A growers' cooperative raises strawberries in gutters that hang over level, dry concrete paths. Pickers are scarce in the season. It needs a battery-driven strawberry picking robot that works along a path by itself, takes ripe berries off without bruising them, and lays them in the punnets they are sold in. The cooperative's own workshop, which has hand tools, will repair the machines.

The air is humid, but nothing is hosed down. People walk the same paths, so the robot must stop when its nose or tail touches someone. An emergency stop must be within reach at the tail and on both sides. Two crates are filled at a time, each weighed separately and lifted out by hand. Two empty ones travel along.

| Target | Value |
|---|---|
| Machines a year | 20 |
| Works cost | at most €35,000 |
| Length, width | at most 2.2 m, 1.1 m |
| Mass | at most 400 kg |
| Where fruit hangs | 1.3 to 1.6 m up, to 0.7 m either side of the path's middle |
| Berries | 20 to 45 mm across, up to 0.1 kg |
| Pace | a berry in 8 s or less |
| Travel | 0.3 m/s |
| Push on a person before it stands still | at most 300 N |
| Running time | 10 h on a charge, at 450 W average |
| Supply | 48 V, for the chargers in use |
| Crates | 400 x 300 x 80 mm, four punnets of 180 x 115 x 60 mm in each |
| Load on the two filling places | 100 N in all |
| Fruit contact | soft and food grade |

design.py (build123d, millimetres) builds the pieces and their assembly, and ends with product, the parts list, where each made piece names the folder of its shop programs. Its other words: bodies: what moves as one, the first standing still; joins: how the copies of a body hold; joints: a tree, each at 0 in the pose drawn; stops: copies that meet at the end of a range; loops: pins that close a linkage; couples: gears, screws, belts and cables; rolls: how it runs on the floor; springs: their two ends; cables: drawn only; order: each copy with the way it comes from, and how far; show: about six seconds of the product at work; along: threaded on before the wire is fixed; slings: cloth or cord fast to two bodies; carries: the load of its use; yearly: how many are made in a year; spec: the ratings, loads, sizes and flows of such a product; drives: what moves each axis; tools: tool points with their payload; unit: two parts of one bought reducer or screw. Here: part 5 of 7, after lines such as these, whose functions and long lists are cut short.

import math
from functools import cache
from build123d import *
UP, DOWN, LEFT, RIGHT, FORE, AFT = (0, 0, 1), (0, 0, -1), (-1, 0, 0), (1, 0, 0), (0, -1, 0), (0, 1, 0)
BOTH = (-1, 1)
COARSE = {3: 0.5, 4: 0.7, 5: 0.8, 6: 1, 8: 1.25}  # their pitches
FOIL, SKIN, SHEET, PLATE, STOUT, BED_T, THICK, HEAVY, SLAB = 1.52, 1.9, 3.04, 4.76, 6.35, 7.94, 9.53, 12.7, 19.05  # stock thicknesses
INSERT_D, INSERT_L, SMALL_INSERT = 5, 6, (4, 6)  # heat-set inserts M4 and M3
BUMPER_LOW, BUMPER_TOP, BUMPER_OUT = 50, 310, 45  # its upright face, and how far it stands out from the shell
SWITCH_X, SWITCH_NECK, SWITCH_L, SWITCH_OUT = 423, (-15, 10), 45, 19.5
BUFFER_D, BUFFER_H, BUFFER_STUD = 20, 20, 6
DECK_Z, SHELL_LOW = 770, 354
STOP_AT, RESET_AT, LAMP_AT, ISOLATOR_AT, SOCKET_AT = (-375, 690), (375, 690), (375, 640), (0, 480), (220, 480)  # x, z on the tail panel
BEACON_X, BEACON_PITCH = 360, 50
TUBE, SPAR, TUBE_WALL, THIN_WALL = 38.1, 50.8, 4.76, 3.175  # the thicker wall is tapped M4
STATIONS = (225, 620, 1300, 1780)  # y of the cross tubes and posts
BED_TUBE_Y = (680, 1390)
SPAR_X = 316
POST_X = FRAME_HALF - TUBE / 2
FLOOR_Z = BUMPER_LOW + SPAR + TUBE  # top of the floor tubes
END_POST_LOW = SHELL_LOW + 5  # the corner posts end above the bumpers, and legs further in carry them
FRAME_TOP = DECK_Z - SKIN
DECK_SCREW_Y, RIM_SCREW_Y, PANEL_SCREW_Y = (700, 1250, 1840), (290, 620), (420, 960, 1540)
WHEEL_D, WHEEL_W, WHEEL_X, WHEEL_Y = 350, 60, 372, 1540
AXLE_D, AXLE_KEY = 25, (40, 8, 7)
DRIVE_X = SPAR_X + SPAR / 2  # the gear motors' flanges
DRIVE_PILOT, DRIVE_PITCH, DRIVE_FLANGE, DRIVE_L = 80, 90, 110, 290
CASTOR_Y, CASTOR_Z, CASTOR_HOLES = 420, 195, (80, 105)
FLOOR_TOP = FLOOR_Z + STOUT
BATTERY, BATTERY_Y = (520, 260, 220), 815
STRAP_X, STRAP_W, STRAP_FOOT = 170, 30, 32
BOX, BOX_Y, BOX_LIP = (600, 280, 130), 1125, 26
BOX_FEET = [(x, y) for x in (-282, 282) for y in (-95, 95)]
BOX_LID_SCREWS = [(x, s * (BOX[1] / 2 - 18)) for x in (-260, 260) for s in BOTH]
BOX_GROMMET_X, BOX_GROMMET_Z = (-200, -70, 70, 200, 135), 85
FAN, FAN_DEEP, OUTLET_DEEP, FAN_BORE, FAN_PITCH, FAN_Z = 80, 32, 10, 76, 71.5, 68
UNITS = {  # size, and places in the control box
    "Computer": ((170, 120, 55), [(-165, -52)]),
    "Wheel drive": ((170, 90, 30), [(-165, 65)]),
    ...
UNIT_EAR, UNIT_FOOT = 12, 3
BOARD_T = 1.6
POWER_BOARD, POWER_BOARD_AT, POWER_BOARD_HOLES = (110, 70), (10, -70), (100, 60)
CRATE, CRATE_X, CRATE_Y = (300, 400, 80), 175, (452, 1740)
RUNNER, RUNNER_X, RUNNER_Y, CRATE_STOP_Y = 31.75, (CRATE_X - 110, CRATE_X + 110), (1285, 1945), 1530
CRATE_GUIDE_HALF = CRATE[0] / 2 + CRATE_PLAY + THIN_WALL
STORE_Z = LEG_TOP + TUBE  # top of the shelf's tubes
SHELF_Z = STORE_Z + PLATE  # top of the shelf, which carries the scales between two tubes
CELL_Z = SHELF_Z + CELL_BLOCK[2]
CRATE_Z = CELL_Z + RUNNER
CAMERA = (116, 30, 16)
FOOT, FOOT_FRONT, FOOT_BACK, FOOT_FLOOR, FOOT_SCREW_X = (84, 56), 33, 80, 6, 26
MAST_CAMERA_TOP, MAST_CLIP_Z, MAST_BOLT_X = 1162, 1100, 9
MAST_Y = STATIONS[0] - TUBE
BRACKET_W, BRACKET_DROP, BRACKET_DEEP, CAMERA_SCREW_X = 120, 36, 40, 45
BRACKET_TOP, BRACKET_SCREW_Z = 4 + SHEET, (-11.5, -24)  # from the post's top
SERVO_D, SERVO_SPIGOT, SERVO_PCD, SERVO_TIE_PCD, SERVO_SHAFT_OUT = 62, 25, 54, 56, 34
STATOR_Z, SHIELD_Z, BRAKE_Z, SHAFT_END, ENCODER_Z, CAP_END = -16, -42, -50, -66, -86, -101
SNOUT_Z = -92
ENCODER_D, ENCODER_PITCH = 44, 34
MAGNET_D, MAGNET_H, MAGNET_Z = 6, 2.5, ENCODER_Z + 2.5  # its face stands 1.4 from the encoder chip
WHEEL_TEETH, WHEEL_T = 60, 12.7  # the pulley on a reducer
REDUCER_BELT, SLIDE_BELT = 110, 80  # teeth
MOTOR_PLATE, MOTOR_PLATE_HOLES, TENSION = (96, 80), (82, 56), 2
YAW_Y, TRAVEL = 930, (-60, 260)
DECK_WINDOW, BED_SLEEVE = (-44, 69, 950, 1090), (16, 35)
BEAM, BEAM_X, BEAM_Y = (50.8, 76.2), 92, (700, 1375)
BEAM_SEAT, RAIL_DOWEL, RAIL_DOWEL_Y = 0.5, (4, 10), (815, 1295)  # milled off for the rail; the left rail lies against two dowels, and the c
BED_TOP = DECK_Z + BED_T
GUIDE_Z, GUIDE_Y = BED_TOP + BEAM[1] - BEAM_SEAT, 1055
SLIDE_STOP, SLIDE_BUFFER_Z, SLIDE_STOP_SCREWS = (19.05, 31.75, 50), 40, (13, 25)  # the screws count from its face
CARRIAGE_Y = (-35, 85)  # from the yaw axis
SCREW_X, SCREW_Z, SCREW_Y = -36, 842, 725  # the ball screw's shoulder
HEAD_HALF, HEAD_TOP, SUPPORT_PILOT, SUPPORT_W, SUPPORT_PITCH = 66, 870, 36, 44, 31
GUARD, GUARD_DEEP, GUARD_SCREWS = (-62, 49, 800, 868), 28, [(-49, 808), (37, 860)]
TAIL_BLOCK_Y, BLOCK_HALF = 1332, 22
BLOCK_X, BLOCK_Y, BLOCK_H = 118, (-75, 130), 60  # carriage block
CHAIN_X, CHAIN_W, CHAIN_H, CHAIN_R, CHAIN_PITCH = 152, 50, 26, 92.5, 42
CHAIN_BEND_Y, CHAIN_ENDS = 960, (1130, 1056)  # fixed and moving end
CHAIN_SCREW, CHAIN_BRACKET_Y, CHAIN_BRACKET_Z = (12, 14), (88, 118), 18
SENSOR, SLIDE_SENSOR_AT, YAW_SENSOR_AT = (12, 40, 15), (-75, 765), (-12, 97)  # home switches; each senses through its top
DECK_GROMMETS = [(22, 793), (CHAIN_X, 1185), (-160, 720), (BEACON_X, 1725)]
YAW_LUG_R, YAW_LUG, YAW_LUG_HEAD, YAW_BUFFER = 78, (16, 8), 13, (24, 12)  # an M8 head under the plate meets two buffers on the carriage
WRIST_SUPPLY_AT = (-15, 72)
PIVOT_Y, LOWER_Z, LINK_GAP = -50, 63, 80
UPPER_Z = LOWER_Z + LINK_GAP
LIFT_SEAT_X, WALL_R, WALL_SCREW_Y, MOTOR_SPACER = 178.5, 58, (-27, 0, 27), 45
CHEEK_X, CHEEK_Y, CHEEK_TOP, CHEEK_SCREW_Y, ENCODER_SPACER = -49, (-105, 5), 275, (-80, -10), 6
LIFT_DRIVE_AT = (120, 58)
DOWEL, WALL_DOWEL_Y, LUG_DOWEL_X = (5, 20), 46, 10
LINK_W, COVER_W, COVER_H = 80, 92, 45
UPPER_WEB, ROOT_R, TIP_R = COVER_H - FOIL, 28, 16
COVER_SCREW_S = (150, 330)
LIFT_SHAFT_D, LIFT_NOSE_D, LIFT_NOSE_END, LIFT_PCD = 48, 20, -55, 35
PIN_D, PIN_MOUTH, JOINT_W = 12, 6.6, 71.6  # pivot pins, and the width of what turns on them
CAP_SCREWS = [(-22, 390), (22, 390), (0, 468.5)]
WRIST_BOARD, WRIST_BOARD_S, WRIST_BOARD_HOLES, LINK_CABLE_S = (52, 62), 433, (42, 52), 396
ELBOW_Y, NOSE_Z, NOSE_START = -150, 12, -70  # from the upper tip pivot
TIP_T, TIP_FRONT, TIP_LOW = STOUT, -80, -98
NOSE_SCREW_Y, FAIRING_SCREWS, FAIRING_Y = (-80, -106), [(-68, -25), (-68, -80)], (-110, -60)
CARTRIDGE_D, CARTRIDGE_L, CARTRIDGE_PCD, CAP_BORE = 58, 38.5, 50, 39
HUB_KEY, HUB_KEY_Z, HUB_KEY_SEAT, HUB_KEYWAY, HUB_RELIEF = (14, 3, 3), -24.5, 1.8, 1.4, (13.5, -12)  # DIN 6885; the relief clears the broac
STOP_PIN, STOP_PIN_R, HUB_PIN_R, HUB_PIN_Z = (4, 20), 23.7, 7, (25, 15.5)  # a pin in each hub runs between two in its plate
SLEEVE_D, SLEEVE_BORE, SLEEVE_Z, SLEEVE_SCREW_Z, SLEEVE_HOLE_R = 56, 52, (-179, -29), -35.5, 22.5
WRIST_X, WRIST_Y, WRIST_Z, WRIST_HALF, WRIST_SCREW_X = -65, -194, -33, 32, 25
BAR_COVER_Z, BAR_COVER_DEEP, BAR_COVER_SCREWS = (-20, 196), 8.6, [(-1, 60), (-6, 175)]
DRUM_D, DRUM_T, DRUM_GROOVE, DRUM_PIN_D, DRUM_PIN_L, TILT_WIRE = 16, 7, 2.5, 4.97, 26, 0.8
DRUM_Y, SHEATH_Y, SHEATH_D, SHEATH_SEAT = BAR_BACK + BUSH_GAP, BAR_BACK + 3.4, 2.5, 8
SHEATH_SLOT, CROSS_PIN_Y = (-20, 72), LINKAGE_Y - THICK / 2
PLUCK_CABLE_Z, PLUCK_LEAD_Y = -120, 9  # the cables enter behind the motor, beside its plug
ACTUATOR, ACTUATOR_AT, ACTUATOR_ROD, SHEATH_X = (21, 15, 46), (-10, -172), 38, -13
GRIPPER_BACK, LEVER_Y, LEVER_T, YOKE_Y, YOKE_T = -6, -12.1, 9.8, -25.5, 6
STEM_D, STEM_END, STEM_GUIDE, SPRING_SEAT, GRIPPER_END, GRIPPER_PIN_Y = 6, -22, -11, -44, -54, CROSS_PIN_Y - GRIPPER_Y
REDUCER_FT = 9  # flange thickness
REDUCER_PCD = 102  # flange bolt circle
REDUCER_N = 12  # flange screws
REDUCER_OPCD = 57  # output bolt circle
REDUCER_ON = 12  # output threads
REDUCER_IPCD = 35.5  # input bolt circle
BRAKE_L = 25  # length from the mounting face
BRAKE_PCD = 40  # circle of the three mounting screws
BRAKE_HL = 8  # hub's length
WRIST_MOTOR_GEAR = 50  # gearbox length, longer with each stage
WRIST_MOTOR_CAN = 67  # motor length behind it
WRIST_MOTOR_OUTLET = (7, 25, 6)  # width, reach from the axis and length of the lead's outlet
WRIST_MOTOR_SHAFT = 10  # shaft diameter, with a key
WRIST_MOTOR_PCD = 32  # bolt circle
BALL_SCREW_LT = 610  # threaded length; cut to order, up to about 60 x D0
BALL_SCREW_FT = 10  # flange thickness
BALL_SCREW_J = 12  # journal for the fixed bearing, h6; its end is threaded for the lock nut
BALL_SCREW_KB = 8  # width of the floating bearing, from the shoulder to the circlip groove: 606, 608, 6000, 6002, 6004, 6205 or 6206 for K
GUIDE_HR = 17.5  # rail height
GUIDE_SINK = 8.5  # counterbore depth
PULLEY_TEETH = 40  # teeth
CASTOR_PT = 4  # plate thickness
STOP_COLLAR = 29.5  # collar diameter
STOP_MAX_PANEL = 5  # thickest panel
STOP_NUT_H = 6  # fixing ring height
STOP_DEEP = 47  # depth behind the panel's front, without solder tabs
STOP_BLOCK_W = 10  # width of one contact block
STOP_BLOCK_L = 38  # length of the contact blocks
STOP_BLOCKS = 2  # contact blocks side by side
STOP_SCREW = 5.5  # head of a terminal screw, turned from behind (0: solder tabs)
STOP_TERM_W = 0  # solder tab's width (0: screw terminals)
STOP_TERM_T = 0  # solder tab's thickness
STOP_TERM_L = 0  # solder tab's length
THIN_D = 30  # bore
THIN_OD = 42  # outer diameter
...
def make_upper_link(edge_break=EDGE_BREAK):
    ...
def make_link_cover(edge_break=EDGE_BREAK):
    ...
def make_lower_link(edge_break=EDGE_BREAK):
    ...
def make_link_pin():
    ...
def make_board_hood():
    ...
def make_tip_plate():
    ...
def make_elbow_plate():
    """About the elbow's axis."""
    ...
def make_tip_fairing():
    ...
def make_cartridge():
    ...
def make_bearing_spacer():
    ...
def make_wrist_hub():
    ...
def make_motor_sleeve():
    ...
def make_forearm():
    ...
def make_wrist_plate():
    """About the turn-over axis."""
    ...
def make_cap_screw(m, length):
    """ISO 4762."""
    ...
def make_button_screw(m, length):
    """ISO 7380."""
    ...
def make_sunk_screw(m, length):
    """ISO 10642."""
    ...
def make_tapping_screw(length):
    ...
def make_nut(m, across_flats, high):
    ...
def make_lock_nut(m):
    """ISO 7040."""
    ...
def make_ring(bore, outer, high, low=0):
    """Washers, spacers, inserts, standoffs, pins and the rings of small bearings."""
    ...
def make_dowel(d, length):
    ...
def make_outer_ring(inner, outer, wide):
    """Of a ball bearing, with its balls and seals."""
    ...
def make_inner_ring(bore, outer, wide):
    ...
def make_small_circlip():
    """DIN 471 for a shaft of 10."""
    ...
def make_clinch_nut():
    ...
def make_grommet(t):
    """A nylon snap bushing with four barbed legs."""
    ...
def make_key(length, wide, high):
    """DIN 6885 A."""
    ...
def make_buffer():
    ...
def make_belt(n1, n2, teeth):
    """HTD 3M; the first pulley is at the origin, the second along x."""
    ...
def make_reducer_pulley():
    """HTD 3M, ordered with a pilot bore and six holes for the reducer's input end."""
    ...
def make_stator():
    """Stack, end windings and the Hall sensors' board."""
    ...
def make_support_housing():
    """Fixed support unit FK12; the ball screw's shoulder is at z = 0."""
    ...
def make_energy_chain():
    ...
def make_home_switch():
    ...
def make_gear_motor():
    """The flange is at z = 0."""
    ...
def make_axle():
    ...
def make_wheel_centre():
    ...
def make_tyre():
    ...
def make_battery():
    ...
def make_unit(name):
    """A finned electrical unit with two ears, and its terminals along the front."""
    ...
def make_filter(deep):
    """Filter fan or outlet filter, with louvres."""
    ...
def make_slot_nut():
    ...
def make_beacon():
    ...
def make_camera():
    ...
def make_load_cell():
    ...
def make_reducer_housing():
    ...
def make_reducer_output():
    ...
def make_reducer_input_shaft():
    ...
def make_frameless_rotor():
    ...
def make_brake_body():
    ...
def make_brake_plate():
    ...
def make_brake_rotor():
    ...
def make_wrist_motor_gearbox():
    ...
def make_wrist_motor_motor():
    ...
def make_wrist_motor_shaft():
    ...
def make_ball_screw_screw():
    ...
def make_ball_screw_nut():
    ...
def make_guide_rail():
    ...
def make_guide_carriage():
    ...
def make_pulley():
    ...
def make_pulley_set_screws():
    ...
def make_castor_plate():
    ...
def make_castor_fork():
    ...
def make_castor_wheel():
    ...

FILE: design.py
@cache
def make_stop_contacts():
    top = -STOP_MAX_PANEL - STOP_NUT_H - 2
    with BuildPart() as contacts:
        with Locations((0, 0, top - 3)):
            Box(STOP_COLLAR, STOP_COLLAR, 6)  # coupling on the body's end
        fillet(contacts.edges().filter_by(Axis.Z), 2)
        with Locations((0, 0, (top - 6 - STOP_DEEP) / 2)):
            with GridLocations(STOP_BLOCK_W, 0, STOP_BLOCKS, 1):
                Box(STOP_BLOCK_W - 0.3, STOP_BLOCK_L, STOP_DEEP + top - 6)
        if STOP_SCREW:
            with GridLocations(STOP_BLOCK_W, STOP_BLOCK_L, STOP_BLOCKS, 2):
                with Locations((0, 0, 8 - STOP_DEEP)):
                    Box(4.5, 12, 4.5, mode=Mode.SUBTRACT)  # the wire goes in at the block's end
            with GridLocations(STOP_BLOCK_W, STOP_BLOCK_L - 10, STOP_BLOCKS, 2):
                with Locations((0, 0, -STOP_DEEP)):
                    Cylinder(STOP_SCREW / 2 + 0.5, 6, mode=Mode.SUBTRACT)
                with Locations((0, 0, 2.2 - STOP_DEEP)):
                    Cylinder(STOP_SCREW / 2, 2.4)  # terminal screw, sunk
                with Locations((0, 0, 1 - STOP_DEEP)):
                    Box(STOP_SCREW, 1, 1.6, mode=Mode.SUBTRACT)
        else:
            with Locations((0, 0, -STOP_DEEP - STOP_TERM_L / 2)):
                with GridLocations(STOP_BLOCK_W, STOP_BLOCK_L - 1.6 * STOP_TERM_W, STOP_BLOCKS, 2):
                    Box(STOP_TERM_W, STOP_TERM_T, STOP_TERM_L)
    return contacts.part

@cache
def make_circlip():
    inner = CIRCLIP_GROOVE / 2  # it sits on the groove's floor
    across = CIRCLIP_GAP / 2 + CIRCLIP_WIDE / 2  # from the middle to a plier hole
    with BuildPart() as ring:
        with BuildSketch() as flat:
            with Locations((0, 0.2 * CIRCLIP_B)):
                Circle(inner + 0.8 * CIRCLIP_B)  # off centre: the ring thins towards its lugs
            with Locations((-across, -0.6 * inner), (across, -0.6 * inner)):
                Rectangle(CIRCLIP_WIDE, inner + CIRCLIP_LUG, align=(Align.CENTER, Align.MAX))
            Circle(inner + CIRCLIP_LUG, mode=Mode.INTERSECT)
            Circle(inner, mode=Mode.SUBTRACT)
            Rectangle(CIRCLIP_GAP, inner + 2 * CIRCLIP_LUG, align=(Align.CENTER, Align.MAX), mode=Mode.SUBTRACT)
            fillet(flat.vertices(), 0.15 * CIRCLIP_B)
            down = math.sqrt((inner + CIRCLIP_LUG - CIRCLIP_HOLE) ** 2 - across**2)
            with Locations((-across, -down), (across, -down)):
                Circle(CIRCLIP_HOLE / 2, mode=Mode.SUBTRACT)  # for the pliers
        extrude(amount=CIRCLIP_T)
    return ring.part


@cache
def make_bush():
    with BuildPart() as bush:
        with Locations((0, 0, BUSH_T - BUSH_L)):
            Cylinder(BUSH_OD / 2, BUSH_L, align=(Align.CENTER, Align.CENTER, Align.MIN))
        chamfer(bush.edges().filter_by(GeomType.CIRCLE).sort_by(Axis.Z)[0], BUSH_CH, BUSH_CH * math.tan(math.radians(30)), reference=bush.faces().filter_by(GeomType.CYLINDER)[0])
        Cylinder(BUSH_FLANGE / 2, BUSH_T, align=(Align.CENTER, Align.CENTER, Align.MIN))
        Cylinder(BUSH_BORE / 2, 3 * BUSH_L, mode=Mode.SUBTRACT)
        rims = bush.edges().filter_by(GeomType.CIRCLE)
        chamfer(rims.group_by(Axis.Z)[-1].sort_by(SortBy.RADIUS)[0], 0.3 * BUSH_T)
        fillet(rims.group_by(Axis.Z)[-1].sort_by(SortBy.RADIUS)[-1], 0.2 * BUSH_T)
    return bush.part


@cache
def make_link_bush():
    lead = LINK_BUSH_CH * math.tan(math.radians(20))
    with BuildPart() as bush:
        with Locations((0, 0, LINK_BUSH_WALL - LINK_BUSH_L)):
            Cylinder(LINK_BUSH_OD / 2, LINK_BUSH_L, align=(Align.CENTER, Align.CENTER, Align.MIN))
        chamfer(bush.edges().filter_by(GeomType.CIRCLE).sort_by(Axis.Z)[0], LINK_BUSH_CH, lead, reference=bush.faces().filter_by(GeomType.CYLINDER)[0])
        Cylinder(LINK_BUSH_FLANGE / 2, LINK_BUSH_WALL, align=(Align.CENTER, Align.CENTER, Align.MIN))
        Cylinder(LINK_BUSH_BORE / 2, 3 * LINK_BUSH_L, mode=Mode.SUBTRACT)
        fillet(bush.edges().filter_by(GeomType.CIRCLE).group_by(Axis.Z)[-1].sort_by(SortBy.RADIUS)[0], 0.9 * LINK_BUSH_WALL)  # the bend
        with Locations((0, -LINK_BUSH_FLANGE / 2, 0)):
            Box(0.1 + 0.008 * LINK_BUSH_OD, LINK_BUSH_FLANGE, 3 * LINK_BUSH_L, mode=Mode.SUBTRACT)  # the joint
    return bush.part


def wave_helper(radius):
    turns = [math.radians(10 * i) for i in range(36)]
    wave = (WAVE_HIGH - WAVE_T) / 2
    return Edge.make_spline([(radius * math.cos(a), radius * math.sin(a), wave + wave * math.cos(3 * a)) for a in turns], periodic=True)


@cache
def make_wave_washer():
    with BuildPart() as washer:
        sheet = Face.make_surface_from_curves(wave_helper(WAVE_ID / 2), wave_helper(WAVE_OD / 2))  # the waved underside
        extrude(sheet, amount=WAVE_T, dir=(0, 0, 1))
    return washer.part


@cache
def make_cross_pin():
    with BuildPart() as pin:
        with Locations((0, 0, -CROSS_PIN_L / 2)):
            Cylinder(CROSS_PIN_D / 2, CROSS_PIN_L)
            chamfer(pin.edges().filter_by(GeomType.CIRCLE), CROSS_PIN_CHAMFER, 0.5 * CROSS_PIN_WALL)
            Cylinder(CROSS_PIN_D / 2 - CROSS_PIN_WALL, CROSS_PIN_L, mode=Mode.SUBTRACT)
        with Locations((0, -CROSS_PIN_D / 2, -CROSS_PIN_L / 2)):
            Box(CROSS_PIN_SLOT, CROSS_PIN_D, CROSS_PIN_L, mode=Mode.SUBTRACT)
    return pin.part


@cache
def make_cable_clip():
    r, b = CLIP_D / 2 + CLIP_T / 2, CLIP_BEND + CLIP_T / 2  # to the middle of the band: the loop, the upper leg's bend
    zl, zu = r + CLIP_T / 2, 1.5 * CLIP_T + 0.2
    fall = math.asin((zl - zu - b) / (r + b))
    xb = (r + b) * math.cos(fall)
    deg = math.degrees(fall)
    with BuildPart() as band:
        with BuildLine(Plane.XZ) as path:
            Line((CLIP_END, CLIP_T / 2), (0, CLIP_T / 2))
            CenterArc((0, zl), r, -90, -270 - deg)
            CenterArc((xb, zu + b), b, 180 - deg, 90 + deg)
            Line((xb, zu), (CLIP_END, zu))
        with BuildSketch(Plane(origin=(CLIP_END, 0, CLIP_T / 2), x_dir=(0, 1, 0), z_dir=(-1, 0, 0))):
            Rectangle(CLIP_W, CLIP_T)
        sweep(path=path.line)
        with Locations((CLIP_HX, 0)):
            Cylinder(CLIP_HOLE / 2, 10, mode=Mode.SUBTRACT)
        fillet(band.edges().filter_by(Axis.Z).group_by(Axis.X)[-1], 0.4 * CLIP_W)  # the legs' rounded ends
    return band.part


def spot(frame, x=0, y=0, z=0):
    return tuple((frame * Pos(x, y, z)).position)


def way(frame, local):
    return tuple(Vector(spot(frame, *local)) - frame.position)


def copies(name, last, first=1):
    return [f"{name}-{k}" for k in range(first, last + 1)]


def paired(one, other, count, join):
    return [[a, b, join] for a, b in zip(copies(one, count), copies(other, count))]


def made(name, material, finish, **more):
    return {name: {"folder": name.lower().replace(" ", "_"), "material": material, "finish": finish, **more}}


def bought(name, what, material, finish, grams, **more):
    return {name: {"bought": what, "material": material, "finish": finish, "grams": grams, **more}}


def threaded(start, along, d, length, pitch=None, male=True):
    return [{"male": male, "d": d, "pitch": pitch or COARSE[d], "from": start, "to": tuple(Vector(start) + Vector(along) * length)}]


def tapped(mouths, along, d, depth, pitch=None):
    return [threaded(p, along, d, depth, pitch, False)[0] for p in mouths]


def hinge(name, on, moves, frame, axis, limits=None, posed=0):
    joint = {"name": name, "type": "hinge", "on": on, "moves": moves, "at": spot(frame), "axis": way(frame, axis)}
    return joint | {"range": [end - posed for end in limits]} if limits else joint


def slide(name, on, moves, frame, axis, limits):
    return hinge(name, on, moves, frame, axis, limits) | {"type": "slide"}


def put(names, side=UP, travel=20):
    return {"put": names, "from": side, "travel": travel}


def aside(name, side, travel, steps):
    """A group that is built on the bench, and then fitted."""
    return [{"group": name, "steps": steps}, put(["@" + name], side, travel)]


def run(body, frame, *points):
    return [(body, Vector(spot(frame, *p))) for p in points]


def cable(d, *runs, finish="black rubber"):
    """A cable through the points of these runs, heading at each for the mean of its neighbours."""
    stops = [stop for part in runs for stop in part]
    legs = [(b - a).normalized() for (_, a), (_, b) in zip(stops, stops[1:])]
    heads = [(a + b).normalized() for a, b in zip(legs[:1] + legs, legs + legs[-1:])]
    return {"d": d, "finish": finish, "through": [[body, tuple(p), tuple(h)] for (body, p), h in zip(stops, heads)]}


def fixed(*points):
    return run("frame", Location(), *points)


def terminal(name, copy, pole, body="frame", frame=None):
    """Down on to one of the five terminals of a unit."""
    (w, deep, high), places = UNITS[name]
    frame = frame or CONTROL * Pos(*places[copy], PLATE)
    return run(body, frame, *[(pole * w / 6, 5 - deep / 2, high + z) for z in (20, -7)])


def into_box(end, k, dx=0, dz=0):
    """Through a grommet in the front (-1) or back (1) of the control box."""
    return run("frame", CONTROL, *[(BOX_GROMMET_X[k] + dx, end * (BOX[1] / 2 + y), BOX_GROMMET_Z + dz) for y in (22, 0, -18)])


def power_board(x, y):
    return run("frame", CONTROL * Pos(*POWER_BOARD_AT, PLATE + 6 + BOARD_T), (x, y, 40), (x, y, 10))


def in_clip(k):
    """Toward the tail through a cable clip."""
    return run("frame", CLIPS[k], *[(0, y, CLIP_D / 2 + CLIP_T) for y in (25, 0, -25)])


def under_deck(k, dx=0, dy=0):
    """Straight down from a deck grommet."""
    x, y = DECK_GROMMETS[k]
    return fixed(*[(x + dx, y + dy, DECK_Z + z) for z in (3, -12, -200)])


def through_chain(dx):
    x, low, high, r = CHAIN_X + dx, DECK_Z + CHAIN_H / 2, CHAIN_SHELF + CHAIN_H / 2, CHAIN_R - CHAIN_H / 2
    bend = [(x, CHAIN_BEND_Y - r * math.sin(a), DECK_Z + CHAIN_R - r * math.cos(a)) for a in (math.pi * k / 4 for k in range(5))]
    return fixed((x, 1165, low + 4), (x, CHAIN_ENDS[0], low), (x, CHAIN_BEND_Y + 20, low), *bend[:3]) + run("carriage", Location(), *bend[3:], (x, CHAIN_BEND_Y + 20, high), (x, CHAIN_ENDS[1], high), (x - 8, 1082, high - 8))


def snout(body, motor):
    return run(body, motor, *[(x, 0, SNOUT_Z) for x in (8, SERVO_D / 2 + 6, SERVO_D / 2 + 14)])


def under_shelf(dx, dy):
    return fixed((dx, CRATE_Y[0] + dy - 25, SHELF_Z + 22), (dx, CRATE_Y[0] + dy, SHELF_Z), (dx, CRATE_Y[0] + dy, SHELF_Z - 20), (3 * dx, 520, 470), (3 * dx - 70, 920, 410), (3 * dx - 70, 962, 350))


def from_switch(k, side, inward):
    """From a bumper switch, under the wing's leaf and past the leg."""
    y = BUMPER_SWITCHES[k].position.Y
    return run("frame", BUMPER_SWITCHES[k], (0, 0, -SWITCH_L), (0, 0, -SWITCH_L - 8)) + fixed((side * 400, y + inward * 20, 162), (side * 350, y + inward * 45, 152), (side * 290, y + inward * 80, 160))


def down_to_tip(dx, dy, plug):
    """From the wrist board, back through the link and into the tip block."""
    y = dy - LINK_CABLE_S
    return run("upper link", UPPER, (plug, -419, 54), (plug, -414, 72), (dx, y, 62), (dx, y, 38), (1.3 * dx, -414, 22)) + run("tip", TIP, (1.3 * dx, -20, 16), (1.3 * dx, -62, -6))


def to_motor(body, drive):
    """Straight through the sleeve's end to the outlet of a wrist motor's lead."""
    outlet = -CARTRIDGE_L - WRIST_MOTOR_GEAR - WRIST_MOTOR_CAN - WRIST_MOTOR_OUTLET[2]
    return run(body, drive, *[(0, SLEEVE_HOLE_R, z) for z in (SLEEVE_Z[0] - 4, SLEEVE_Z[0] + 4, outlet + 2)])


def tie(body, at, along):
    """A nylon tie round the head's cable, with its tail."""
    ring = Location(Plane(at, x_dir=Vector(along).cross(Vector(AFT)), z_dir=along))
    return cable(1.5, run(body, ring, *at_z(0, circle_of(7.5, 6)), (4, 0, 1.5), (18, 4, 1.5)), finish="black plastic")


BATTERY_MINUS, BATTERY_PLUS = [(BATTERY[0] / 2 - 40, BATTERY_Y + s * 60, FLOOR_TOP + BATTERY[2] + 14) for s in BOTH]
STOP_CONTACTS = (STOP_AT[0], TAIL_Y - STOP_DEEP, STOP_AT[1])
LIFT_DRIVE, WRIST_SUPPLY = [TURRET * Pos(*at, HEAVY) for at in (LIFT_DRIVE_AT, WRIST_SUPPLY_AT)]
WIRE_Y, RED = DRUM_Y + DRUM_GROOVE, "red rubber"
# The sheath bows forward, so that it is still slack when the gripper has tilted all the way
SHEATH = run("action bar", HEAD, (SHEATH_X, SHEATH_Y, BAR_COVER_Z[0] + 2), (SHEATH_X, SHEATH_Y, 0), (SHEATH_SLOT[0], SHEATH_Y, 52), (SHEATH_SLOT[0], -20, SHEATH_SLOT[1]), (-24, -60, 80), (-30, -96, 92), (-32, -104, 112), (-28, -84, 124))
SHEATH += run("gripper", GRIPPER, (0, YOKE_Y - 10, GRIPPER_END - 24), (0, YOKE_Y, GRIPPER_END - 8), (0, YOKE_Y, GRIPPER_END + SHEATH_SEAT))
HEAD_CABLE = cable(6, down_to_tip(0, -5, -20), run("tip", TIP, (4, -88, -50), (8, -100, -150)), run("tip", Location(), (-334, 387, 985), (-363, 337, 935), (-418, 267, 922)), run("head", Location(), (-470, 180, 950), (-488, 90, 1015), (-470, 34, 1095)), run("head", PLUCK_MOTOR, (-48, 0, PLUCK_CABLE_Z), (-24, 0, PLUCK_CABLE_Z), (-6, -4, PLUCK_CABLE_Z)))
TIES_AT = (10, 11)  # points of that cable


if __name__ == "__main__":
    assembly = Compound(children=[
        *[Pos(s * SPAR_X, SPAR_START, BUMPER_LOW + SPAR / 2) * make_spar() for s in BOTH],  # Spar
        *[Pos(0, y, FLOOR_Z - TUBE / 2) * make_floor_tube() for y in STATIONS[1:3]],  # Floor tube
        *[Pos(0, y, FLOOR_Z - TUBE / 2) * make_end_tube() for y in STATIONS[::3]],  # End tube
        *[place * make_drive_plate() for place in AXLES],  # Drive plate
        ENDS[0] * Pos(0, NOSE_PLATE_Y, 0) * make_nose_plate(),  # Nose plate-1
        ENDS[1] * Pos(0, NOSE_PLATE_Y, 0) * make_tail_plate(),  # Tail plate-1
        Pos(0, CASTOR_Y, CASTOR_Z) * make_castor_bridge(),  # Castor bridge-1
        *[Pos(s * POST_X, y, FLOOR_Z) * Rot(0, 0, 90 - 90 * s) * make_post() for s in BOTH for y in STATIONS[1:3]],  # Post
        *[Pos(s * SPAR_X, y, FLOOR_Z) * Rot(0, 0, 90 - 90 * s) * make_leg() for s in BOTH for y in STATIONS[::3]],  # Leg
        *[Pos(s * POST_X, y, END_POST_LOW) * Rot(0, 0, 90 - 90 * s) * make_end_post() for s in BOTH for y in STATIONS[::3]],  # End post
        *[Pos(0, y, STORE_Z - TUBE / 2) * make_shelf_tube() for y in STATIONS],  # Shelf tube
        *[Pos(s * POST_X, 0, FRAME_TOP - TUBE / 2) * make_top_rail() for s in BOTH],  # Top rail
        Pos(0, STATIONS[0], FRAME_TOP - TUBE / 2) * make_mast_tube(),  # Mast tube-1
        *[Pos(0, y, FRAME_TOP - TUBE / 2) * make_bed_tube() for y in BED_TUBE_Y],  # Bed tube
        Pos(0, STATIONS[3], FRAME_TOP - TUBE / 2) * make_tail_tube(),  # Tail tube-1
        CASTOR * make_castor_plate(),  # Castor plate-1
        CASTOR * make_castor_fork(),  # Castor fork-1
        CASTOR * make_castor_wheel(),  # Castor wheel-1
        *[place * make_cap_screw(10, 25) for place in facing(at_z(CASTOR_Z + THICK, corners_of(CASTOR_HOLES, (0, CASTOR_Y))), UP)],  # Castor bolt
        *[place * make_lock_nut(10) for place in facing(at_z(CASTOR_Z - CASTOR_PT, corners_of(CASTOR_HOLES, (0, CASTOR_Y))), DOWN)],  # Castor nut
        *[place * make_gear_motor() for place in AXLES],  # Wheel motor
        *[place * make_axle() for place in AXLES],  # Wheel shaft
        *[p * make_cap_screw(8, 25) for a in AXLES for p in facing(at_z(THICK, corners_of((DRIVE_PITCH, DRIVE_PITCH))), UP, a)],  # Wheel motor screw
        *[a * Location(Plane((AXLE_D / 2 - 4, 0, WHEEL_X + WHEEL_W / 2 - 2 - DRIVE_X), x_dir=UP, z_dir=RIGHT)) * make_key(*AXLE_KEY) for a in AXLES],  # Wheel key
        *[a * Pos(0, 0, WHEEL_X - DRIVE_X) * make_wheel_centre() for a in AXLES],  # Wheel centre
        *[a * Pos(0, 0, WHEEL_X - DRIVE_X) * make_tyre() for a in AXLES],  # Tyre
        *[a * Pos(0, 0, WHEEL_X + WHEEL_W - 8 - DRIVE_X) * make_ring(8.4, 32, 3) for a in AXLES],  # Wheel washer
        *[a * Pos(0, 0, WHEEL_X + WHEEL_W - 5 - DRIVE_X) * make_cap_screw(8, 20) for a in AXLES],  # Wheel screw
        Pos(0, 0, FLOOR_Z) * make_floor(),  # Floor-1
        *[place * make_button_screw(4, 12) for place in facing(at_z(FLOOR_TOP, FLOOR_SCREWS), UP)],  # Floor screw
        Pos(0, BATTERY_Y, FLOOR_TOP) * make_battery(),  # Battery-1
        *[Pos(s * STRAP_X, BATTERY_Y, FLOOR_TOP) * make_battery_strap() for s in BOTH],  # Battery strap
        *[place * make_button_screw(6, 8) for place in facing(at_z(FLOOR_TOP + SKIN, STRAP_SCREWS), UP)],  # Strap screw
        *[CONTROL * Pos(x, y, -BUFFER_H) * make_buffer() for x, y in BOX_FEET],  # Box mount
        *[place * make_buffer() for place in facing(at_z(FLOOR_TOP, BATTERY_STOPS), UP)],  # Battery stop
        CONTROL * make_control_box(),  # Control box-1
        *[CONTROL * Pos(x, y, PLATE) * make_unit("Computer") for x, y in UNITS["Computer"][1]],  # Computer
        *[CONTROL * Pos(x, y, PLATE) * make_unit("Wheel drive") for x, y in UNITS["Wheel drive"][1]],  # Wheel drive
        *[place * make_unit("Servo drive") for place in [CONTROL * Pos(x, y, PLATE) for x, y in UNITS["Servo drive"][1]] + [TURRET * Pos(*LIFT_DRIVE_AT, HEAVY)]],  # Servo drive
        *[place * make_unit("Converter") for place in [CONTROL * Pos(x, y, PLATE) for x, y in UNITS["Converter"][1]] + [WRIST_SUPPLY]],  # Converter
        *[CONTROL * Pos(x, y, PLATE) * make_unit("Safety relay") for x, y in UNITS["Safety relay"][1]],  # Safety relay
        *[CONTROL * Pos(x, y, PLATE) * make_unit("Contactor") for x, y in UNITS["Contactor"][1]],  # Contactor
        *[CONTROL * Pos(x, y, PLATE) * make_unit("Fuse block") for x, y in UNITS["Fuse block"][1]],  # Fuse block
        *[CONTROL * Pos(x, y, PLATE) * make_unit("Charge relay") for x, y in UNITS["Charge relay"][1]],  # Charge relay
        *[place * make_button_screw(4, 8) for place in facing(at_z(PLATE + UNIT_FOOT, [p for name, (_, places) in UNITS.items() for at in places for p in unit_screws(name, at)]), UP, CONTROL)],  # Unit screw
        *[place * make_ring(3.2, 6, 6) for place in facing(at_z(PLATE, corners_of(POWER_BOARD_HOLES, POWER_BOARD_AT)), UP, CONTROL)],  # Power board spacer
        CONTROL * Pos(*POWER_BOARD_AT, PLATE + 6) * make_power_board(),  # Power board-1
        *[place * make_cap_screw(3, 12) for place in facing(at_z(PLATE + 6 + BOARD_T, corners_of(POWER_BOARD_HOLES, POWER_BOARD_AT)), UP, CONTROL)],  # Power board screw
        *[place * make_grommet(PLATE) for place in BOX_GROMMETS + facing([(0, CRATE_Y[0], SHELF_Z)], UP)],  # Box grommet
        *[place * make_button_screw(6, 12) for place in facing(at_z(PLATE, BOX_FEET), UP, CONTROL)],  # Box screw
        CONTROL * make_control_lid(),  # Control lid-1
        FANS[0] * make_filter(FAN_DEEP),  # Box fan-1
        FANS[1] * make_filter(OUTLET_DEEP),  # Outlet filter-1
        *[p * make_button_screw(4, 8) for fan in FANS for p in facing(at_z(-SKIN, FAN_SCREWS), DOWN, fan)],  # Fan screw
        *[place * make_button_screw(4, 6) for place in facing(at_z(BOX[2] + SKIN, BOX_LID_SCREWS), UP, CONTROL)],  # Lid screw
        *[place * make_cable_clip() for place in CLIPS],  # Cable clip
        *[clip * Pos(CLIP_HX, 0, 2 * CLIP_T + 0.2) * make_button_screw(4, 8) for clip in CLIPS],  # Cable clip screw
        Pos(0, 0, STORE_Z) * make_shelf(),  # Shelf-1
        *[place * make_button_screw(4, 10) for place in facing(at_z(SHELF_Z, SHELF_SCREWS), UP)],  # Shelf screw
        *[Pos(s * x, 0, STORE_Z) * make_runner() for s in BOTH for x in RUNNER_X],  # Runner
        *[place * make_button_screw(4, 8) for place in facing(at_z(STORE_Z + SKIN, RUNNER_SCREWS), UP)],  # Runner screw
        *[Pos(s * x, CRATE_STOP_Y, STORE_Z + RUNNER) * make_cap_screw(8, 12) for s in BOTH for x in RUNNER_X],  # Crate stop
        *[Pos(s * x, CRATE_STOP_Y, STORE_Z + RUNNER - SKIN) * FLIP * make_lock_nut(8) for s in BOTH for x in RUNNER_X],  # Crate stop nut
        *[Pos(s * CRATE_X, CELL_SCREWS[0][0][1], SHELF_Z) * make_cell_block() for s in BOTH],  # Cell block
        *[Pos(s * CRATE_X, CRATE_Y[0], CELL_Z) * make_load_cell() for s in BOTH],  # Load cell
        *[place * make_cap_screw(6, 70) for place in facing(at_z(STORE_Z, CELL_SCREWS[0]), DOWN)],  # Load cell screw
        *[Pos(s * CRATE_X, CRATE_Y[0], CRATE_Z - PLATE) * make_weigh_plate() for s in BOTH],  # Weigh plate
        *[place * make_sunk_screw(6, 16) for place in facing(at_z(CRATE_Z, CELL_SCREWS[1]), UP)],  # Weigh plate screw
        *[Pos(s * CRATE_X + side * CRATE_GUIDE_HALF, (STATIONS[2] + STATIONS[3]) / 2, STORE_Z) * Rot(0, 0, 90 + 90 * side) * make_crate_guide() for s in BOTH for side in BOTH],  # Crate guide
        *[place * make_button_screw(4, 10) for place in facing(at_z(STORE_Z + THIN_WALL, CRATE_GUIDE_SCREWS), UP)],  # Crate guide screw
        Pos(0, MAST_Y, FRAME_TOP - TUBE) * make_mast(),  # Mast-1
        *[place * make_ring(6.4, 12, 1.6) for place in facing([(s * MAST_BOLT_X, STATIONS[0] + TUBE / 2, FRAME_TOP - TUBE / 2) for s in BOTH], AFT) + facing([(s * MAST_BOLT_X, MAST_Y - TUBE / 2, FRAME_TOP - TUBE / 2) for s in BOTH], FORE)],  # Mast washer
        *[place * make_cap_screw(6, 90) for place in facing([(s * MAST_BOLT_X, STATIONS[0] + TUBE / 2 + 1.6, FRAME_TOP - TUBE / 2) for s in BOTH], AFT)],  # Mast bolt
        *[place * make_lock_nut(6) for place in facing([(s * MAST_BOLT_X, MAST_Y - TUBE / 2 - 1.6, FRAME_TOP - TUBE / 2) for s in BOTH], FORE)],  # Mast nut
        Location() * make_rim(),  # Rim-1
        *[p * Pos(0, 0, -2 * SKIN) * FLIP * make_clinch_nut() for p in RIM_SCREWS],  # Rim nut
        *[place * make_camera_foot() for place in FEET],  # Camera foot
        *[place * make_ring(4, INSERT_D, INSERT_L, -INSERT_L) for place in facing(at_z(DECK_Z, FOOT_SCREWS), DOWN)],  # Foot insert
        *[place * make_button_screw(4, 8) for place in facing(at_z(FRAME_TOP, FOOT_SCREWS), DOWN)],  # Foot screw
        *[place * make_button_screw(4, 8) for place in facing(at_z(DECK_Z, [(s * POST_X, y) for s in BOTH for y in RIM_SCREW_Y]), UP)],  # Rim screw
        *[foot * Pos(0, 0, FOOT_FLOOR) * make_camera_post() for foot in FEET],  # Camera post
        *[place * make_slot_nut() for place in POST_NUTS],  # Slot nut
        *[p * make_cap_screw(4, 20) for foot in FEET for p in facing([(0, FOOT[1] / 2, FOOT_BACK - 15)], AFT, foot)],  # Post screw
        *[place * make_camera_bracket() for place in HEADS],  # Camera bracket
        *[p * make_button_screw(4, 10) for head in HEADS for p in facing([(0, -SHEET, z) for z in BRACKET_SCREW_Z], FORE, head)],  # Bracket screw
        *[head * Pos(0, 2, BRACKET_TOP) * make_camera() for head in HEADS[:2]],  # Side camera
        HEADS[2] * Pos(0, 2, BRACKET_TOP) * make_camera(),  # Middle camera-1
        *[p * make_cap_screw(3, 8) for head in HEADS for p in facing([(s * CAMERA_SCREW_X, CAMERA[1] / 2 + 2, BRACKET_TOP - SHEET) for s in BOTH], DOWN, head)],  # Camera screw
        Pos(0, MAST_Y - TUBE / 2, MAST_CLIP_Z) * make_mast_clip(),  # Mast clip-1
        *[place * make_cap_screw(3, 16) for place in facing([(s * MAST_BOLT_X, MAST_Y - TUBE / 2 - 10, MAST_CLIP_Z) for s in BOTH], FORE)],  # Clip screw
        Pos(0, 0, FRAME_TOP) * make_deck(),  # Deck-1
        *[place * make_clinch_nut() for place in facing(at_z(FRAME_TOP, CHAIN_SCREWS[0]), DOWN) + facing(at_y(TAIL_Y - 2 * SKIN, TAIL_SCREWS), FORE)],  # Deck nut
        *[place * make_grommet(SKIN) for place in facing(at_z(DECK_Z, DECK_GROMMETS), UP)],  # Grommet
        *[place * make_button_screw(4, 8) for place in facing(at_z(DECK_Z, [(s * POST_X, y) for s in BOTH for y in DECK_SCREW_Y]), UP)],  # Deck screw
        Pos(BEACON_X, STATIONS[3], DECK_Z) * make_beacon(),  # Beacon-1
        *[place * make_button_screw(4, 10) for place in facing(at_z(DECK_Z + 3, BEACON_SCREWS), UP)],  # Beacon screw
        *[place * make_motor_housing() for place in SERVOS],  # Motor housing
        *[place * make_stator() for place in STATORS],  # Stator
        *[place * make_motor_shaft() for place in SERVOS],  # Motor shaft
        *[place * make_frameless_rotor() for place in STATORS],  # Rotor
        *[place * make_outer_ring(15.1, 26, 8) for place in [m * Pos(0, 0, -10) for m in SERVOS] + [BALL_SCREW * Pos(0, 0, BALL_SCREW_LT)]],  # Bearing 6000 outer ring
        *[place * make_inner_ring(10, 15.1, 8) for place in [m * Pos(0, 0, -10) for m in SERVOS] + [BALL_SCREW * Pos(0, 0, BALL_SCREW_LT)]],  # Bearing 6000 inner ring
        *[m * Pos(0, 0, SHIELD_Z - 4) * make_outer_ring(12.5, 22, 7) for m in SERVOS],  # Bearing 608 outer ring
        *[m * Pos(0, 0, SHIELD_Z - 4) * make_inner_ring(8, 12.5, 7) for m in SERVOS],  # Bearing 608 inner ring
        *[m * make_magnet_holder() for m in SERVOS],  # Magnet holder
        *[place * make_ring(0, MAGNET_D, MAGNET_H) for place in [m * Pos(0, 0, MAGNET_Z) for m in SERVOS] + [LIFT_SHAFT * Pos(0, 0, -LIFT_NOSE_END) * FLIP]],  # Magnet
        *[place * make_motor_shield() for place in SERVOS],  # Motor shield
        *[p * make_cap_screw(3, 16) for m in SERVOS for p in facing(at_z(BRAKE_Z, circle_of(SERVO_TIE_PCD, 3)), DOWN, m)],  # Shield screw
        *[m * Pos(0, 0, SHIELD_Z - 4 - WAVE_HIGH) * make_wave_washer() for m in SERVOS],  # Wave washer
        *[m * Location(Plane((0, 1.8, BRAKE_Z - BRAKE_HL / 2), x_dir=UP, z_dir=AFT)) * make_key(8, 2, 2) for m in SERVOS],  # Brake key
        *[place * make_brake_body() for place in BRAKES],  # Brake body
        *[place * make_brake_plate() for place in BRAKES],  # Brake plate
        *[place * make_brake_rotor() for place in BRAKES],  # Brake rotor
        *[p * make_cap_screw(3, 30) for b in BRAKES for p in facing(at_z(BRAKE_L, circle_of(BRAKE_PCD, 3, 90)), UP, b)],  # Brake screw
        *[place * make_motor_cap() for place in SERVOS],  # Motor cap
        *[place * make_encoder_board() for place in ENCODERS],  # Encoder board
        *[e * Pos(0, s * ENCODER_PITCH / 2, BOARD_T) * make_tapping_screw(9.5) for e in ENCODERS[:3] for s in BOTH],  # Encoder screw
        *[p * make_cap_screw(3, 65) for m in SERVOS for p in facing(at_z(CAP_END, circle_of(SERVO_TIE_PCD, 3, 60)), DOWN, m)],  # Tie screw
        *[place * make_pulley() for place in PULLEYS],  # Pulley
        *[place * make_pulley_set_screws() for place in PULLEYS],  # Pulley set screws
        Pos(0, 0, DECK_Z) * make_slide_bed(),  # Slide bed-1
        *[Pos(s * BEAM_X, 0, BED_TOP) * make_beam() for s in BOTH],  # Beam

        *[place * make_sunk_screw(6, 16) for place in facing(at_z(DECK_Z, BEAM_SCREWS), DOWN)],  # Beam screw
        *[Pos(RAIL_DOWEL_X - BEAM_X, y, GUIDE_Z + BEAM_SEAT - STOUT) * make_dowel(*RAIL_DOWEL) for y in RAIL_DOWEL_Y],  # Rail dowel
        *[Pos(s * BEAM_X, GUIDE_Y, GUIDE_Z) * Rot(0, 0, 90) * make_guide_rail() for s in BOTH],  # Rail
        *[place * make_cap_screw(5, 16) for place in facing([(s * BEAM_X, y, GUIDE_Z + GUIDE_HR - GUIDE_SINK) for s in BOTH for y in GUIDE_SCREW_Y], UP)],  # Rail screw
        *[Pos(s * BEAM_X, YAW_Y + y, GUIDE_Z) * Rot(0, 0, 90) * make_guide_carriage() for s in BOTH for y in CARRIAGE_Y],  # Rail carriage
        *[place * make_slide_stop() for place in SLIDE_STOPS],  # Slide stop
        *[stop * Pos(0, -back, SLIDE_STOP[2]) * make_cap_screw(6, 60) for stop in SLIDE_STOPS for back in SLIDE_STOP_SCREWS],  # Slide stop screw
        *[p * make_buffer() for stop in SLIDE_STOPS for p in facing([(0, 0, SLIDE_BUFFER_Z)], AFT, stop)],  # Slide buffer
        *[place * make_home_switch() for place in [Pos(*SLIDE_SENSOR_AT, GUIDE_Z), YAW_SEAT * Pos(*YAW_SENSOR_AT) * Rot(0, 0, -90)]],  # Home switch
        *[place * make_cap_screw(3, 16) for place in facing(at_z(GUIDE_Z + SENSOR[2] - 5, SLIDE_SENSOR_SCREWS), UP) + facing(at_z(SENSOR[2] - 5, YAW_SENSOR_SCREWS), UP, YAW_SEAT)],  # Home switch screw
        Pos(0, BEAM_Y[0], 0) * make_head_plate(),  # Head plate-1
        BALL_SCREW * make_support_housing(),  # Support housing-1
        BALL_SCREW * make_ring(BALL_SCREW_J, 20, 22, -22),  # Support sleeve-1
        *[place * make_cap_screw(4, 20) for place in facing(at_y(BEAM_Y[0] + 12, corners_of((SUPPORT_PITCH, SUPPORT_PITCH), (SCREW_X, SCREW_Z))), AFT)],  # Support screw
        BALL_SCREW * make_ball_screw_screw(),  # Ball screw-1
        BALL_SCREW * make_ball_screw_nut(),  # Ball nut-1
        Pos(SCREW_X, YAW_Y + BLOCK_Y[0], SCREW_Z) * make_nut_bracket(),  # Nut bracket-1
        *[place * make_cap_screw(4, 18) for place in facing(at_y(YAW_Y + BLOCK_Y[0] - BALL_SCREW_FT, NUT_SCREWS), FORE)],  # Ball nut screw
        BALL_SCREW * Pos(0, 0, BALL_SCREW_LT + BALL_SCREW_KB + 0.05) * make_small_circlip(),  # Screw circlip-1
        BALL_SCREW * Pos(0, 0, -22) * FLIP * make_nut(12, 18, 6),  # Lock nut-1
        Pos(SCREW_X, TAIL_BLOCK_Y, SCREW_Z) * make_tail_block(),  # Tail block-1
        *[place * make_cap_screw(4, 16) for place in facing(at_z(THICK, circle_of(SERVO_PCD, 4, 45)), UP, SLIDE_MOTOR)],  # Slide motor screw
        SLIDE_BELT_AT * make_belt(PULLEY_TEETH, PULLEY_TEETH, SLIDE_BELT),  # Slide belt-1
        Pos(0, BEAM_Y[0] - THICK, 0) * make_belt_guard(),  # Belt guard-1
        *[place * make_cap_screw(4, 35) for place in facing(at_y(BEAM_Y[0] - THICK - GUARD_DEEP, GUARD_SCREWS), FORE)],  # Guard screw
        *[place * make_sunk_screw(5, 16) for place in facing(at_z(DECK_Z, END_SCREWS), DOWN)],  # End screw
        *[place * make_cap_screw(8, 60) for place in facing(at_z(BED_TOP, BED_BOLTS), UP)],  # Bed bolt
        *[place * make_ring(8.4, *BED_SLEEVE) for place in facing(at_z(FRAME_TOP - TUBE_WALL, BED_BOLTS), DOWN)],  # Bed sleeve
        *[place * make_lock_nut(8) for place in facing(at_z(FRAME_TOP - TUBE_WALL - BED_SLEEVE[1], BED_BOLTS), DOWN)],  # Bed nut
        CARRIAGE * make_carriage_block(),  # Carriage block-1
        *[place * make_ring(8.4, *YAW_BUFFER) for place in facing(at_z(0, YAW_STOPS), UP, YAW_SEAT)],  # Yaw buffer
        *[place * make_button_screw(8, 25) for place in facing(at_z(YAW_BUFFER[1], YAW_STOPS), UP, YAW_SEAT)],  # Yaw buffer screw
        CARRIAGE * Pos(SLIDE_SENSOR_AT[0], BLOCK_Y[0], 0) * make_slide_flag(),  # Slide flag-1
        *[place * make_button_screw(3, 8) for place in facing(at_y(BLOCK_Y[0] - SKIN, FLAG_SCREWS), FORE, CARRIAGE)],  # Flag screw
        *[place * make_reducer_housing() for place in REDUCER_SEATS],  # Reducer housing
        *[place * make_reducer_output() for place in OUTPUTS],  # Reducer output
        *[p * Pos(0, 0, WHEEL_PLANE) * make_reducer_input_shaft() for p in PULLEY_WHEELS],  # Reducer input
        *[p * make_cap_screw(4, 16) for seat in REDUCER_SEATS for p in facing(at_z(REDUCER_FT, circle_of(REDUCER_PCD, REDUCER_N)), UP, seat)],  # Reducer screw
        *[place * make_reducer_pulley() for place in PULLEY_WHEELS],  # Reducer pulley
        *[p * make_cap_screw(3, 16) for wheel in PULLEY_WHEELS for p in facing(at_z(-WHEEL_T / 2, circle_of(REDUCER_IPCD, 6)), DOWN, wheel)],  # Pulley screw
        *[place * make_belt(PULLEY_TEETH, WHEEL_TEETH, REDUCER_BELT) for place in [YAW_BELT_AT, LIFT_BELT_AT]],  # Reducer belt
        *[place * make_motor_plate() for place in MOTOR_PLATES],  # Motor plate
        *[p * make_cap_screw(4, 12) for m in SERVOS[1:] for p in facing(at_z(PLATE, circle_of(SERVO_PCD, 4, 45)), UP, m)],  # Motor screw
        *[place * make_cap_screw(5, 12) for place in facing(at_z(0, corners_of(MOTOR_PLATE_HOLES)), DOWN, MOTOR_PLATES[0])],  # Yaw plate screw
        CARRIAGE * make_chain_bracket(),  # Chain bracket-1
        *[place * make_button_screw(5, 12) for place in facing([(BLOCK_X + PLATE, y, CHAIN_BRACKET_Z) for y in CHAIN_BRACKET_Y], RIGHT, CARRIAGE)],  # Chain bracket screw
        *[place * make_cap_screw(5, 60) for place in facing(at_z(BLOCK_H - 5.5, CARRIAGE_SCREWS + NUT_BRACKET_SCREWS), UP, CARRIAGE)],  # Carriage screw
        Pos(CHAIN_X, 0, 0) * make_energy_chain(),  # Energy chain-1
        *[place * make_button_screw(4, 8) for place in facing(at_z(DECK_Z + 3, CHAIN_SCREWS[0]) + at_z(CHAIN_SHELF + 3, CHAIN_SCREWS[1]), UP)],  # Chain screw
        Pos(0, 0, FRAME_TOP - SKIN) * make_deck_hatch(),  # Deck hatch-1
        *[place * make_button_screw(4, 10) for place in facing(at_z(FRAME_TOP - SKIN, DECK_HATCH_SCREWS), DOWN)],  # Hatch screw
        *[p * make_link_bush() for pin in LINK_PINS for s in BOTH for p in facing([(0, 0, s * JOINT_W / 2)], (0, 0, s), pin)],  # Link bush
        *[place * make_link_pin() for place in LINK_PINS],  # Link pin
        *[p * make_sunk_screw(5, 16) for pin in LINK_PINS for s in BOTH for p in facing([(0, 0, s * LINK_W / 2)], (0, 0, s), pin)],  # Pin screw
        TURRET * make_turret_plate(),  # Turret plate-1
        TURRET * Pos(0, 0, HEAVY) * make_cable_tube(),  # Cable tube-1
        TURRET * make_pilot_ring(),  # Pilot ring-1
        *[place * make_dowel(*DOWEL) for place in facing(at_z(0, TURRET_DOWELS), UP, TURRET)],  # Turret dowel
        TURRET * Pos(0, PIVOT_Y, LOWER_Z) * make_shoulder_lug(),  # Shoulder lug-1
        TURRET * Pos(LIFT_SEAT_X, PIVOT_Y, UPPER_Z) * make_reducer_wall(),  # Reducer wall-1
        *[place * make_ring(5.3, 10, MOTOR_SPACER) for place in facing(at_z(PLATE + MOTOR_SPACER, corners_of(MOTOR_PLATE_HOLES)), DOWN, LIFT_MOTOR)],  # Motor spacer
        *[place * make_cap_screw(5, 60) for place in facing(at_z(0, corners_of(MOTOR_PLATE_HOLES)), DOWN, LIFT_MOTOR)],  # Lift plate screw
        LIFT_SHAFT * make_lift_shaft(),  # Lift shaft-1
        *[place * make_cap_screw(4, 12) for place in facing(at_z(8 - LIFT_OUT_X, circle_of(REDUCER_OPCD, REDUCER_ON)), UP, LIFT_SHAFT)],  # Lift shaft screw
        *[place * make_cap_screw(6, 25) for place in facing(at_z(0, TURRET_SCREWS), DOWN, TURRET)],  # Turret screw
        TURRET * make_yaw_target(),  # Yaw target-1
        *[place * make_sunk_screw(4, 12) for place in facing(at_z(-PLATE, TARGET_SCREWS), DOWN, TURRET)],  # Target screw
        TURRET * Pos(0, -YAW_LUG_R, 0) * FLIP * make_ring(8.4, *YAW_LUG),  # Yaw lug sleeve-1
        TURRET * Pos(0, -YAW_LUG_R, -YAW_LUG[1]) * FLIP * make_cap_screw(8, 20),  # Yaw lug-1
        *[place * make_button_screw(4, 10) for place in facing(at_z(HEAVY + UNIT_FOOT, TURRET_UNIT_SCREWS), UP, TURRET)],  # Lift drive screw
        *[place * make_cap_screw(4, 18) for place in facing(at_z(HEAVY, circle_of(REDUCER_OPCD, REDUCER_ON)), UP, TURRET)],  # Yaw screw
        LOWER * make_lower_link(),  # Lower link-1
        UPPER * make_upper_link(),  # Upper link-1
        LIFT_SHAFT * make_link_hub(),  # Link hub-1
        *[place * make_cap_screw(5, 90) for place in facing(at_z(LINK_W / 2, circle_of(LIFT_PCD, 6)), UP, LIFT_SHAFT)],  # Link screw
        TURRET * make_cheek(),  # Cheek-1
        *[ENCODERS[3] * Pos(0, s * ENCODER_PITCH / 2, BOARD_T) * make_ring(3.2, 6, ENCODER_SPACER) for s in BOTH],  # Encoder spacer
        *[ENCODERS[3] * Pos(0, s * ENCODER_PITCH / 2, 0) * FLIP * make_cap_screw(3, 12) for s in BOTH],  # Link encoder screw
        *[place * make_cap_screw(5, 12) for place in facing(at_z(HEAVY + SHEET, CHEEK_SCREWS), UP, TURRET)],  # Cheek screw
        *[place * make_cartridge() for place in WRIST_DRIVES],  # Cartridge
        *[d * Pos(0, 0, -CARTRIDGE_L) * make_wrist_motor_gearbox() for d in WRIST_DRIVES],  # Wrist gearbox
        *[d * Pos(0, 0, -CARTRIDGE_L) * make_wrist_motor_motor() for d in WRIST_DRIVES],  # Wrist motor
        *[d * Pos(0, 0, -CARTRIDGE_L) * make_wrist_motor_shaft() for d in WRIST_DRIVES],  # Wrist motor shaft
        *[p * make_button_screw(4, 10) for d in WRIST_DRIVES for p in facing(at_z(4 - CARTRIDGE_L, circle_of(WRIST_MOTOR_PCD, 4, 45)), UP, d)],  # Gearbox screw
        *[place * make_wrist_hub() for place in WRIST_DRIVES],  # Wrist hub
        *[d * Pos(0, 0, z) * make_outer_ring(34.2, THIN_OD, THIN_B) for d in WRIST_DRIVES for z in BEARING_Z],  # Bearing 6806 outer ring
        *[d * Pos(0, 0, z) * make_inner_ring(THIN_D, 34.2, THIN_B) for d in WRIST_DRIVES for z in BEARING_Z],  # Bearing 6806 inner ring
        *[d * Pos(0, 0, BEARING_Z[1] + THIN_B) * make_bearing_spacer() for d in WRIST_DRIVES],  # Bearing spacer
        *[d * Pos(0, 0, BEARING_Z[1] - CIRCLIP_T - 0.05) * make_circlip() for d in WRIST_DRIVES],  # Hub circlip
        *[d * Location(Plane((WRIST_MOTOR_SHAFT / 2 - HUB_KEY_SEAT, 0, HUB_KEY_Z), x_dir=UP, z_dir=RIGHT)) * make_key(*HUB_KEY) for d in WRIST_DRIVES],  # Hub key
        *[place * make_dowel(*STOP_PIN) for place in STOP_PINS],  # Stop pin
        *[place * make_motor_sleeve() for place in WRIST_DRIVES],  # Motor sleeve
        *[p * make_button_screw(3, 6) for d in WRIST_DRIVES for s in BOTH for p in facing([(s * SLEEVE_D / 2, 0, SLEEVE_SCREW_Z)], (s, 0, 0), d)],  # Sleeve screw
        ELBOW * make_elbow_plate(),  # Elbow plate-1
        *[TIP * Pos(s * (JOINT_W - TIP_T) / 2, 0, 0) * make_tip_plate() for s in BOTH],  # Tip plate
        *[p * make_button_screw(5, 16) for s in BOTH for p in facing([(s * JOINT_W / 2, y, NOSE_Z + SLAB / 2) for y in NOSE_SCREW_Y], (s, 0, 0), TIP)],  # Tip screw
        TIP * make_tip_fairing(),  # Tip fairing-1
        *[p * make_tapping_screw(13) for s in BOTH for p in facing(at_x(s * JOINT_W / 2, FAIRING_SCREWS), (s, 0, 0), TIP)],  # Fairing screw
        *[place * make_cap_screw(3, 25) for place in facing(at_z(SLAB, circle_of(CARTRIDGE_PCD, 4, 45)), UP, ELBOW)],  # Elbow plate screw
        UPPER * make_link_cover(),  # Link cover-1
        *[place * make_ring(3, 4.2, 6) for place in facing(at_z(UPPER_WEB, corners_of(WRIST_BOARD_HOLES, (0, -WRIST_BOARD_S))), UP, UPPER)],  # Standoff
        UPPER * Pos(0, -LINK_CABLE_S, COVER_H) * make_grommet(FOIL),  # Link grommet-1
        UPPER * Pos(0, -WRIST_BOARD_S, UPPER_WEB + 6) * make_wrist_board(),  # Wrist board-1
        *[place * make_cap_screw(3, 6) for place in facing(at_z(UPPER_WEB + 6 + BOARD_T, corners_of(WRIST_BOARD_HOLES, (0, -WRIST_BOARD_S))), UP, UPPER)],  # Wrist board screw
        UPPER * Pos(0, 0, COVER_H) * make_board_hood(),  # Board hood-1
        *[place * make_tapping_screw(9.5) for place in facing([(x, -s, UPPER_WEB) for x, s in CAP_SCREWS], DOWN, UPPER)],  # Board hood screw
        *[place * make_button_screw(3, 5) for place in facing([(0, -s, COVER_H) for s in COVER_SCREW_S], UP, UPPER)],  # Cover screw
        WRIST * make_wrist_plate(),  # Wrist plate-1
        *[place * make_cap_screw(3, 16) for place in facing(at_z(THICK, circle_of(CARTRIDGE_PCD, 4, 45)), UP, WRIST)],  # Wrist plate screw
        FOREARM * make_forearm(),  # Forearm-1
        *[place * make_sunk_screw(4, 20) for place in facing([(WRIST_X + s * WRIST_SCREW_X, WRIST_Y - THICK / 2, THICK) for s in BOTH], UP, FOREARM)],  # Forearm screw
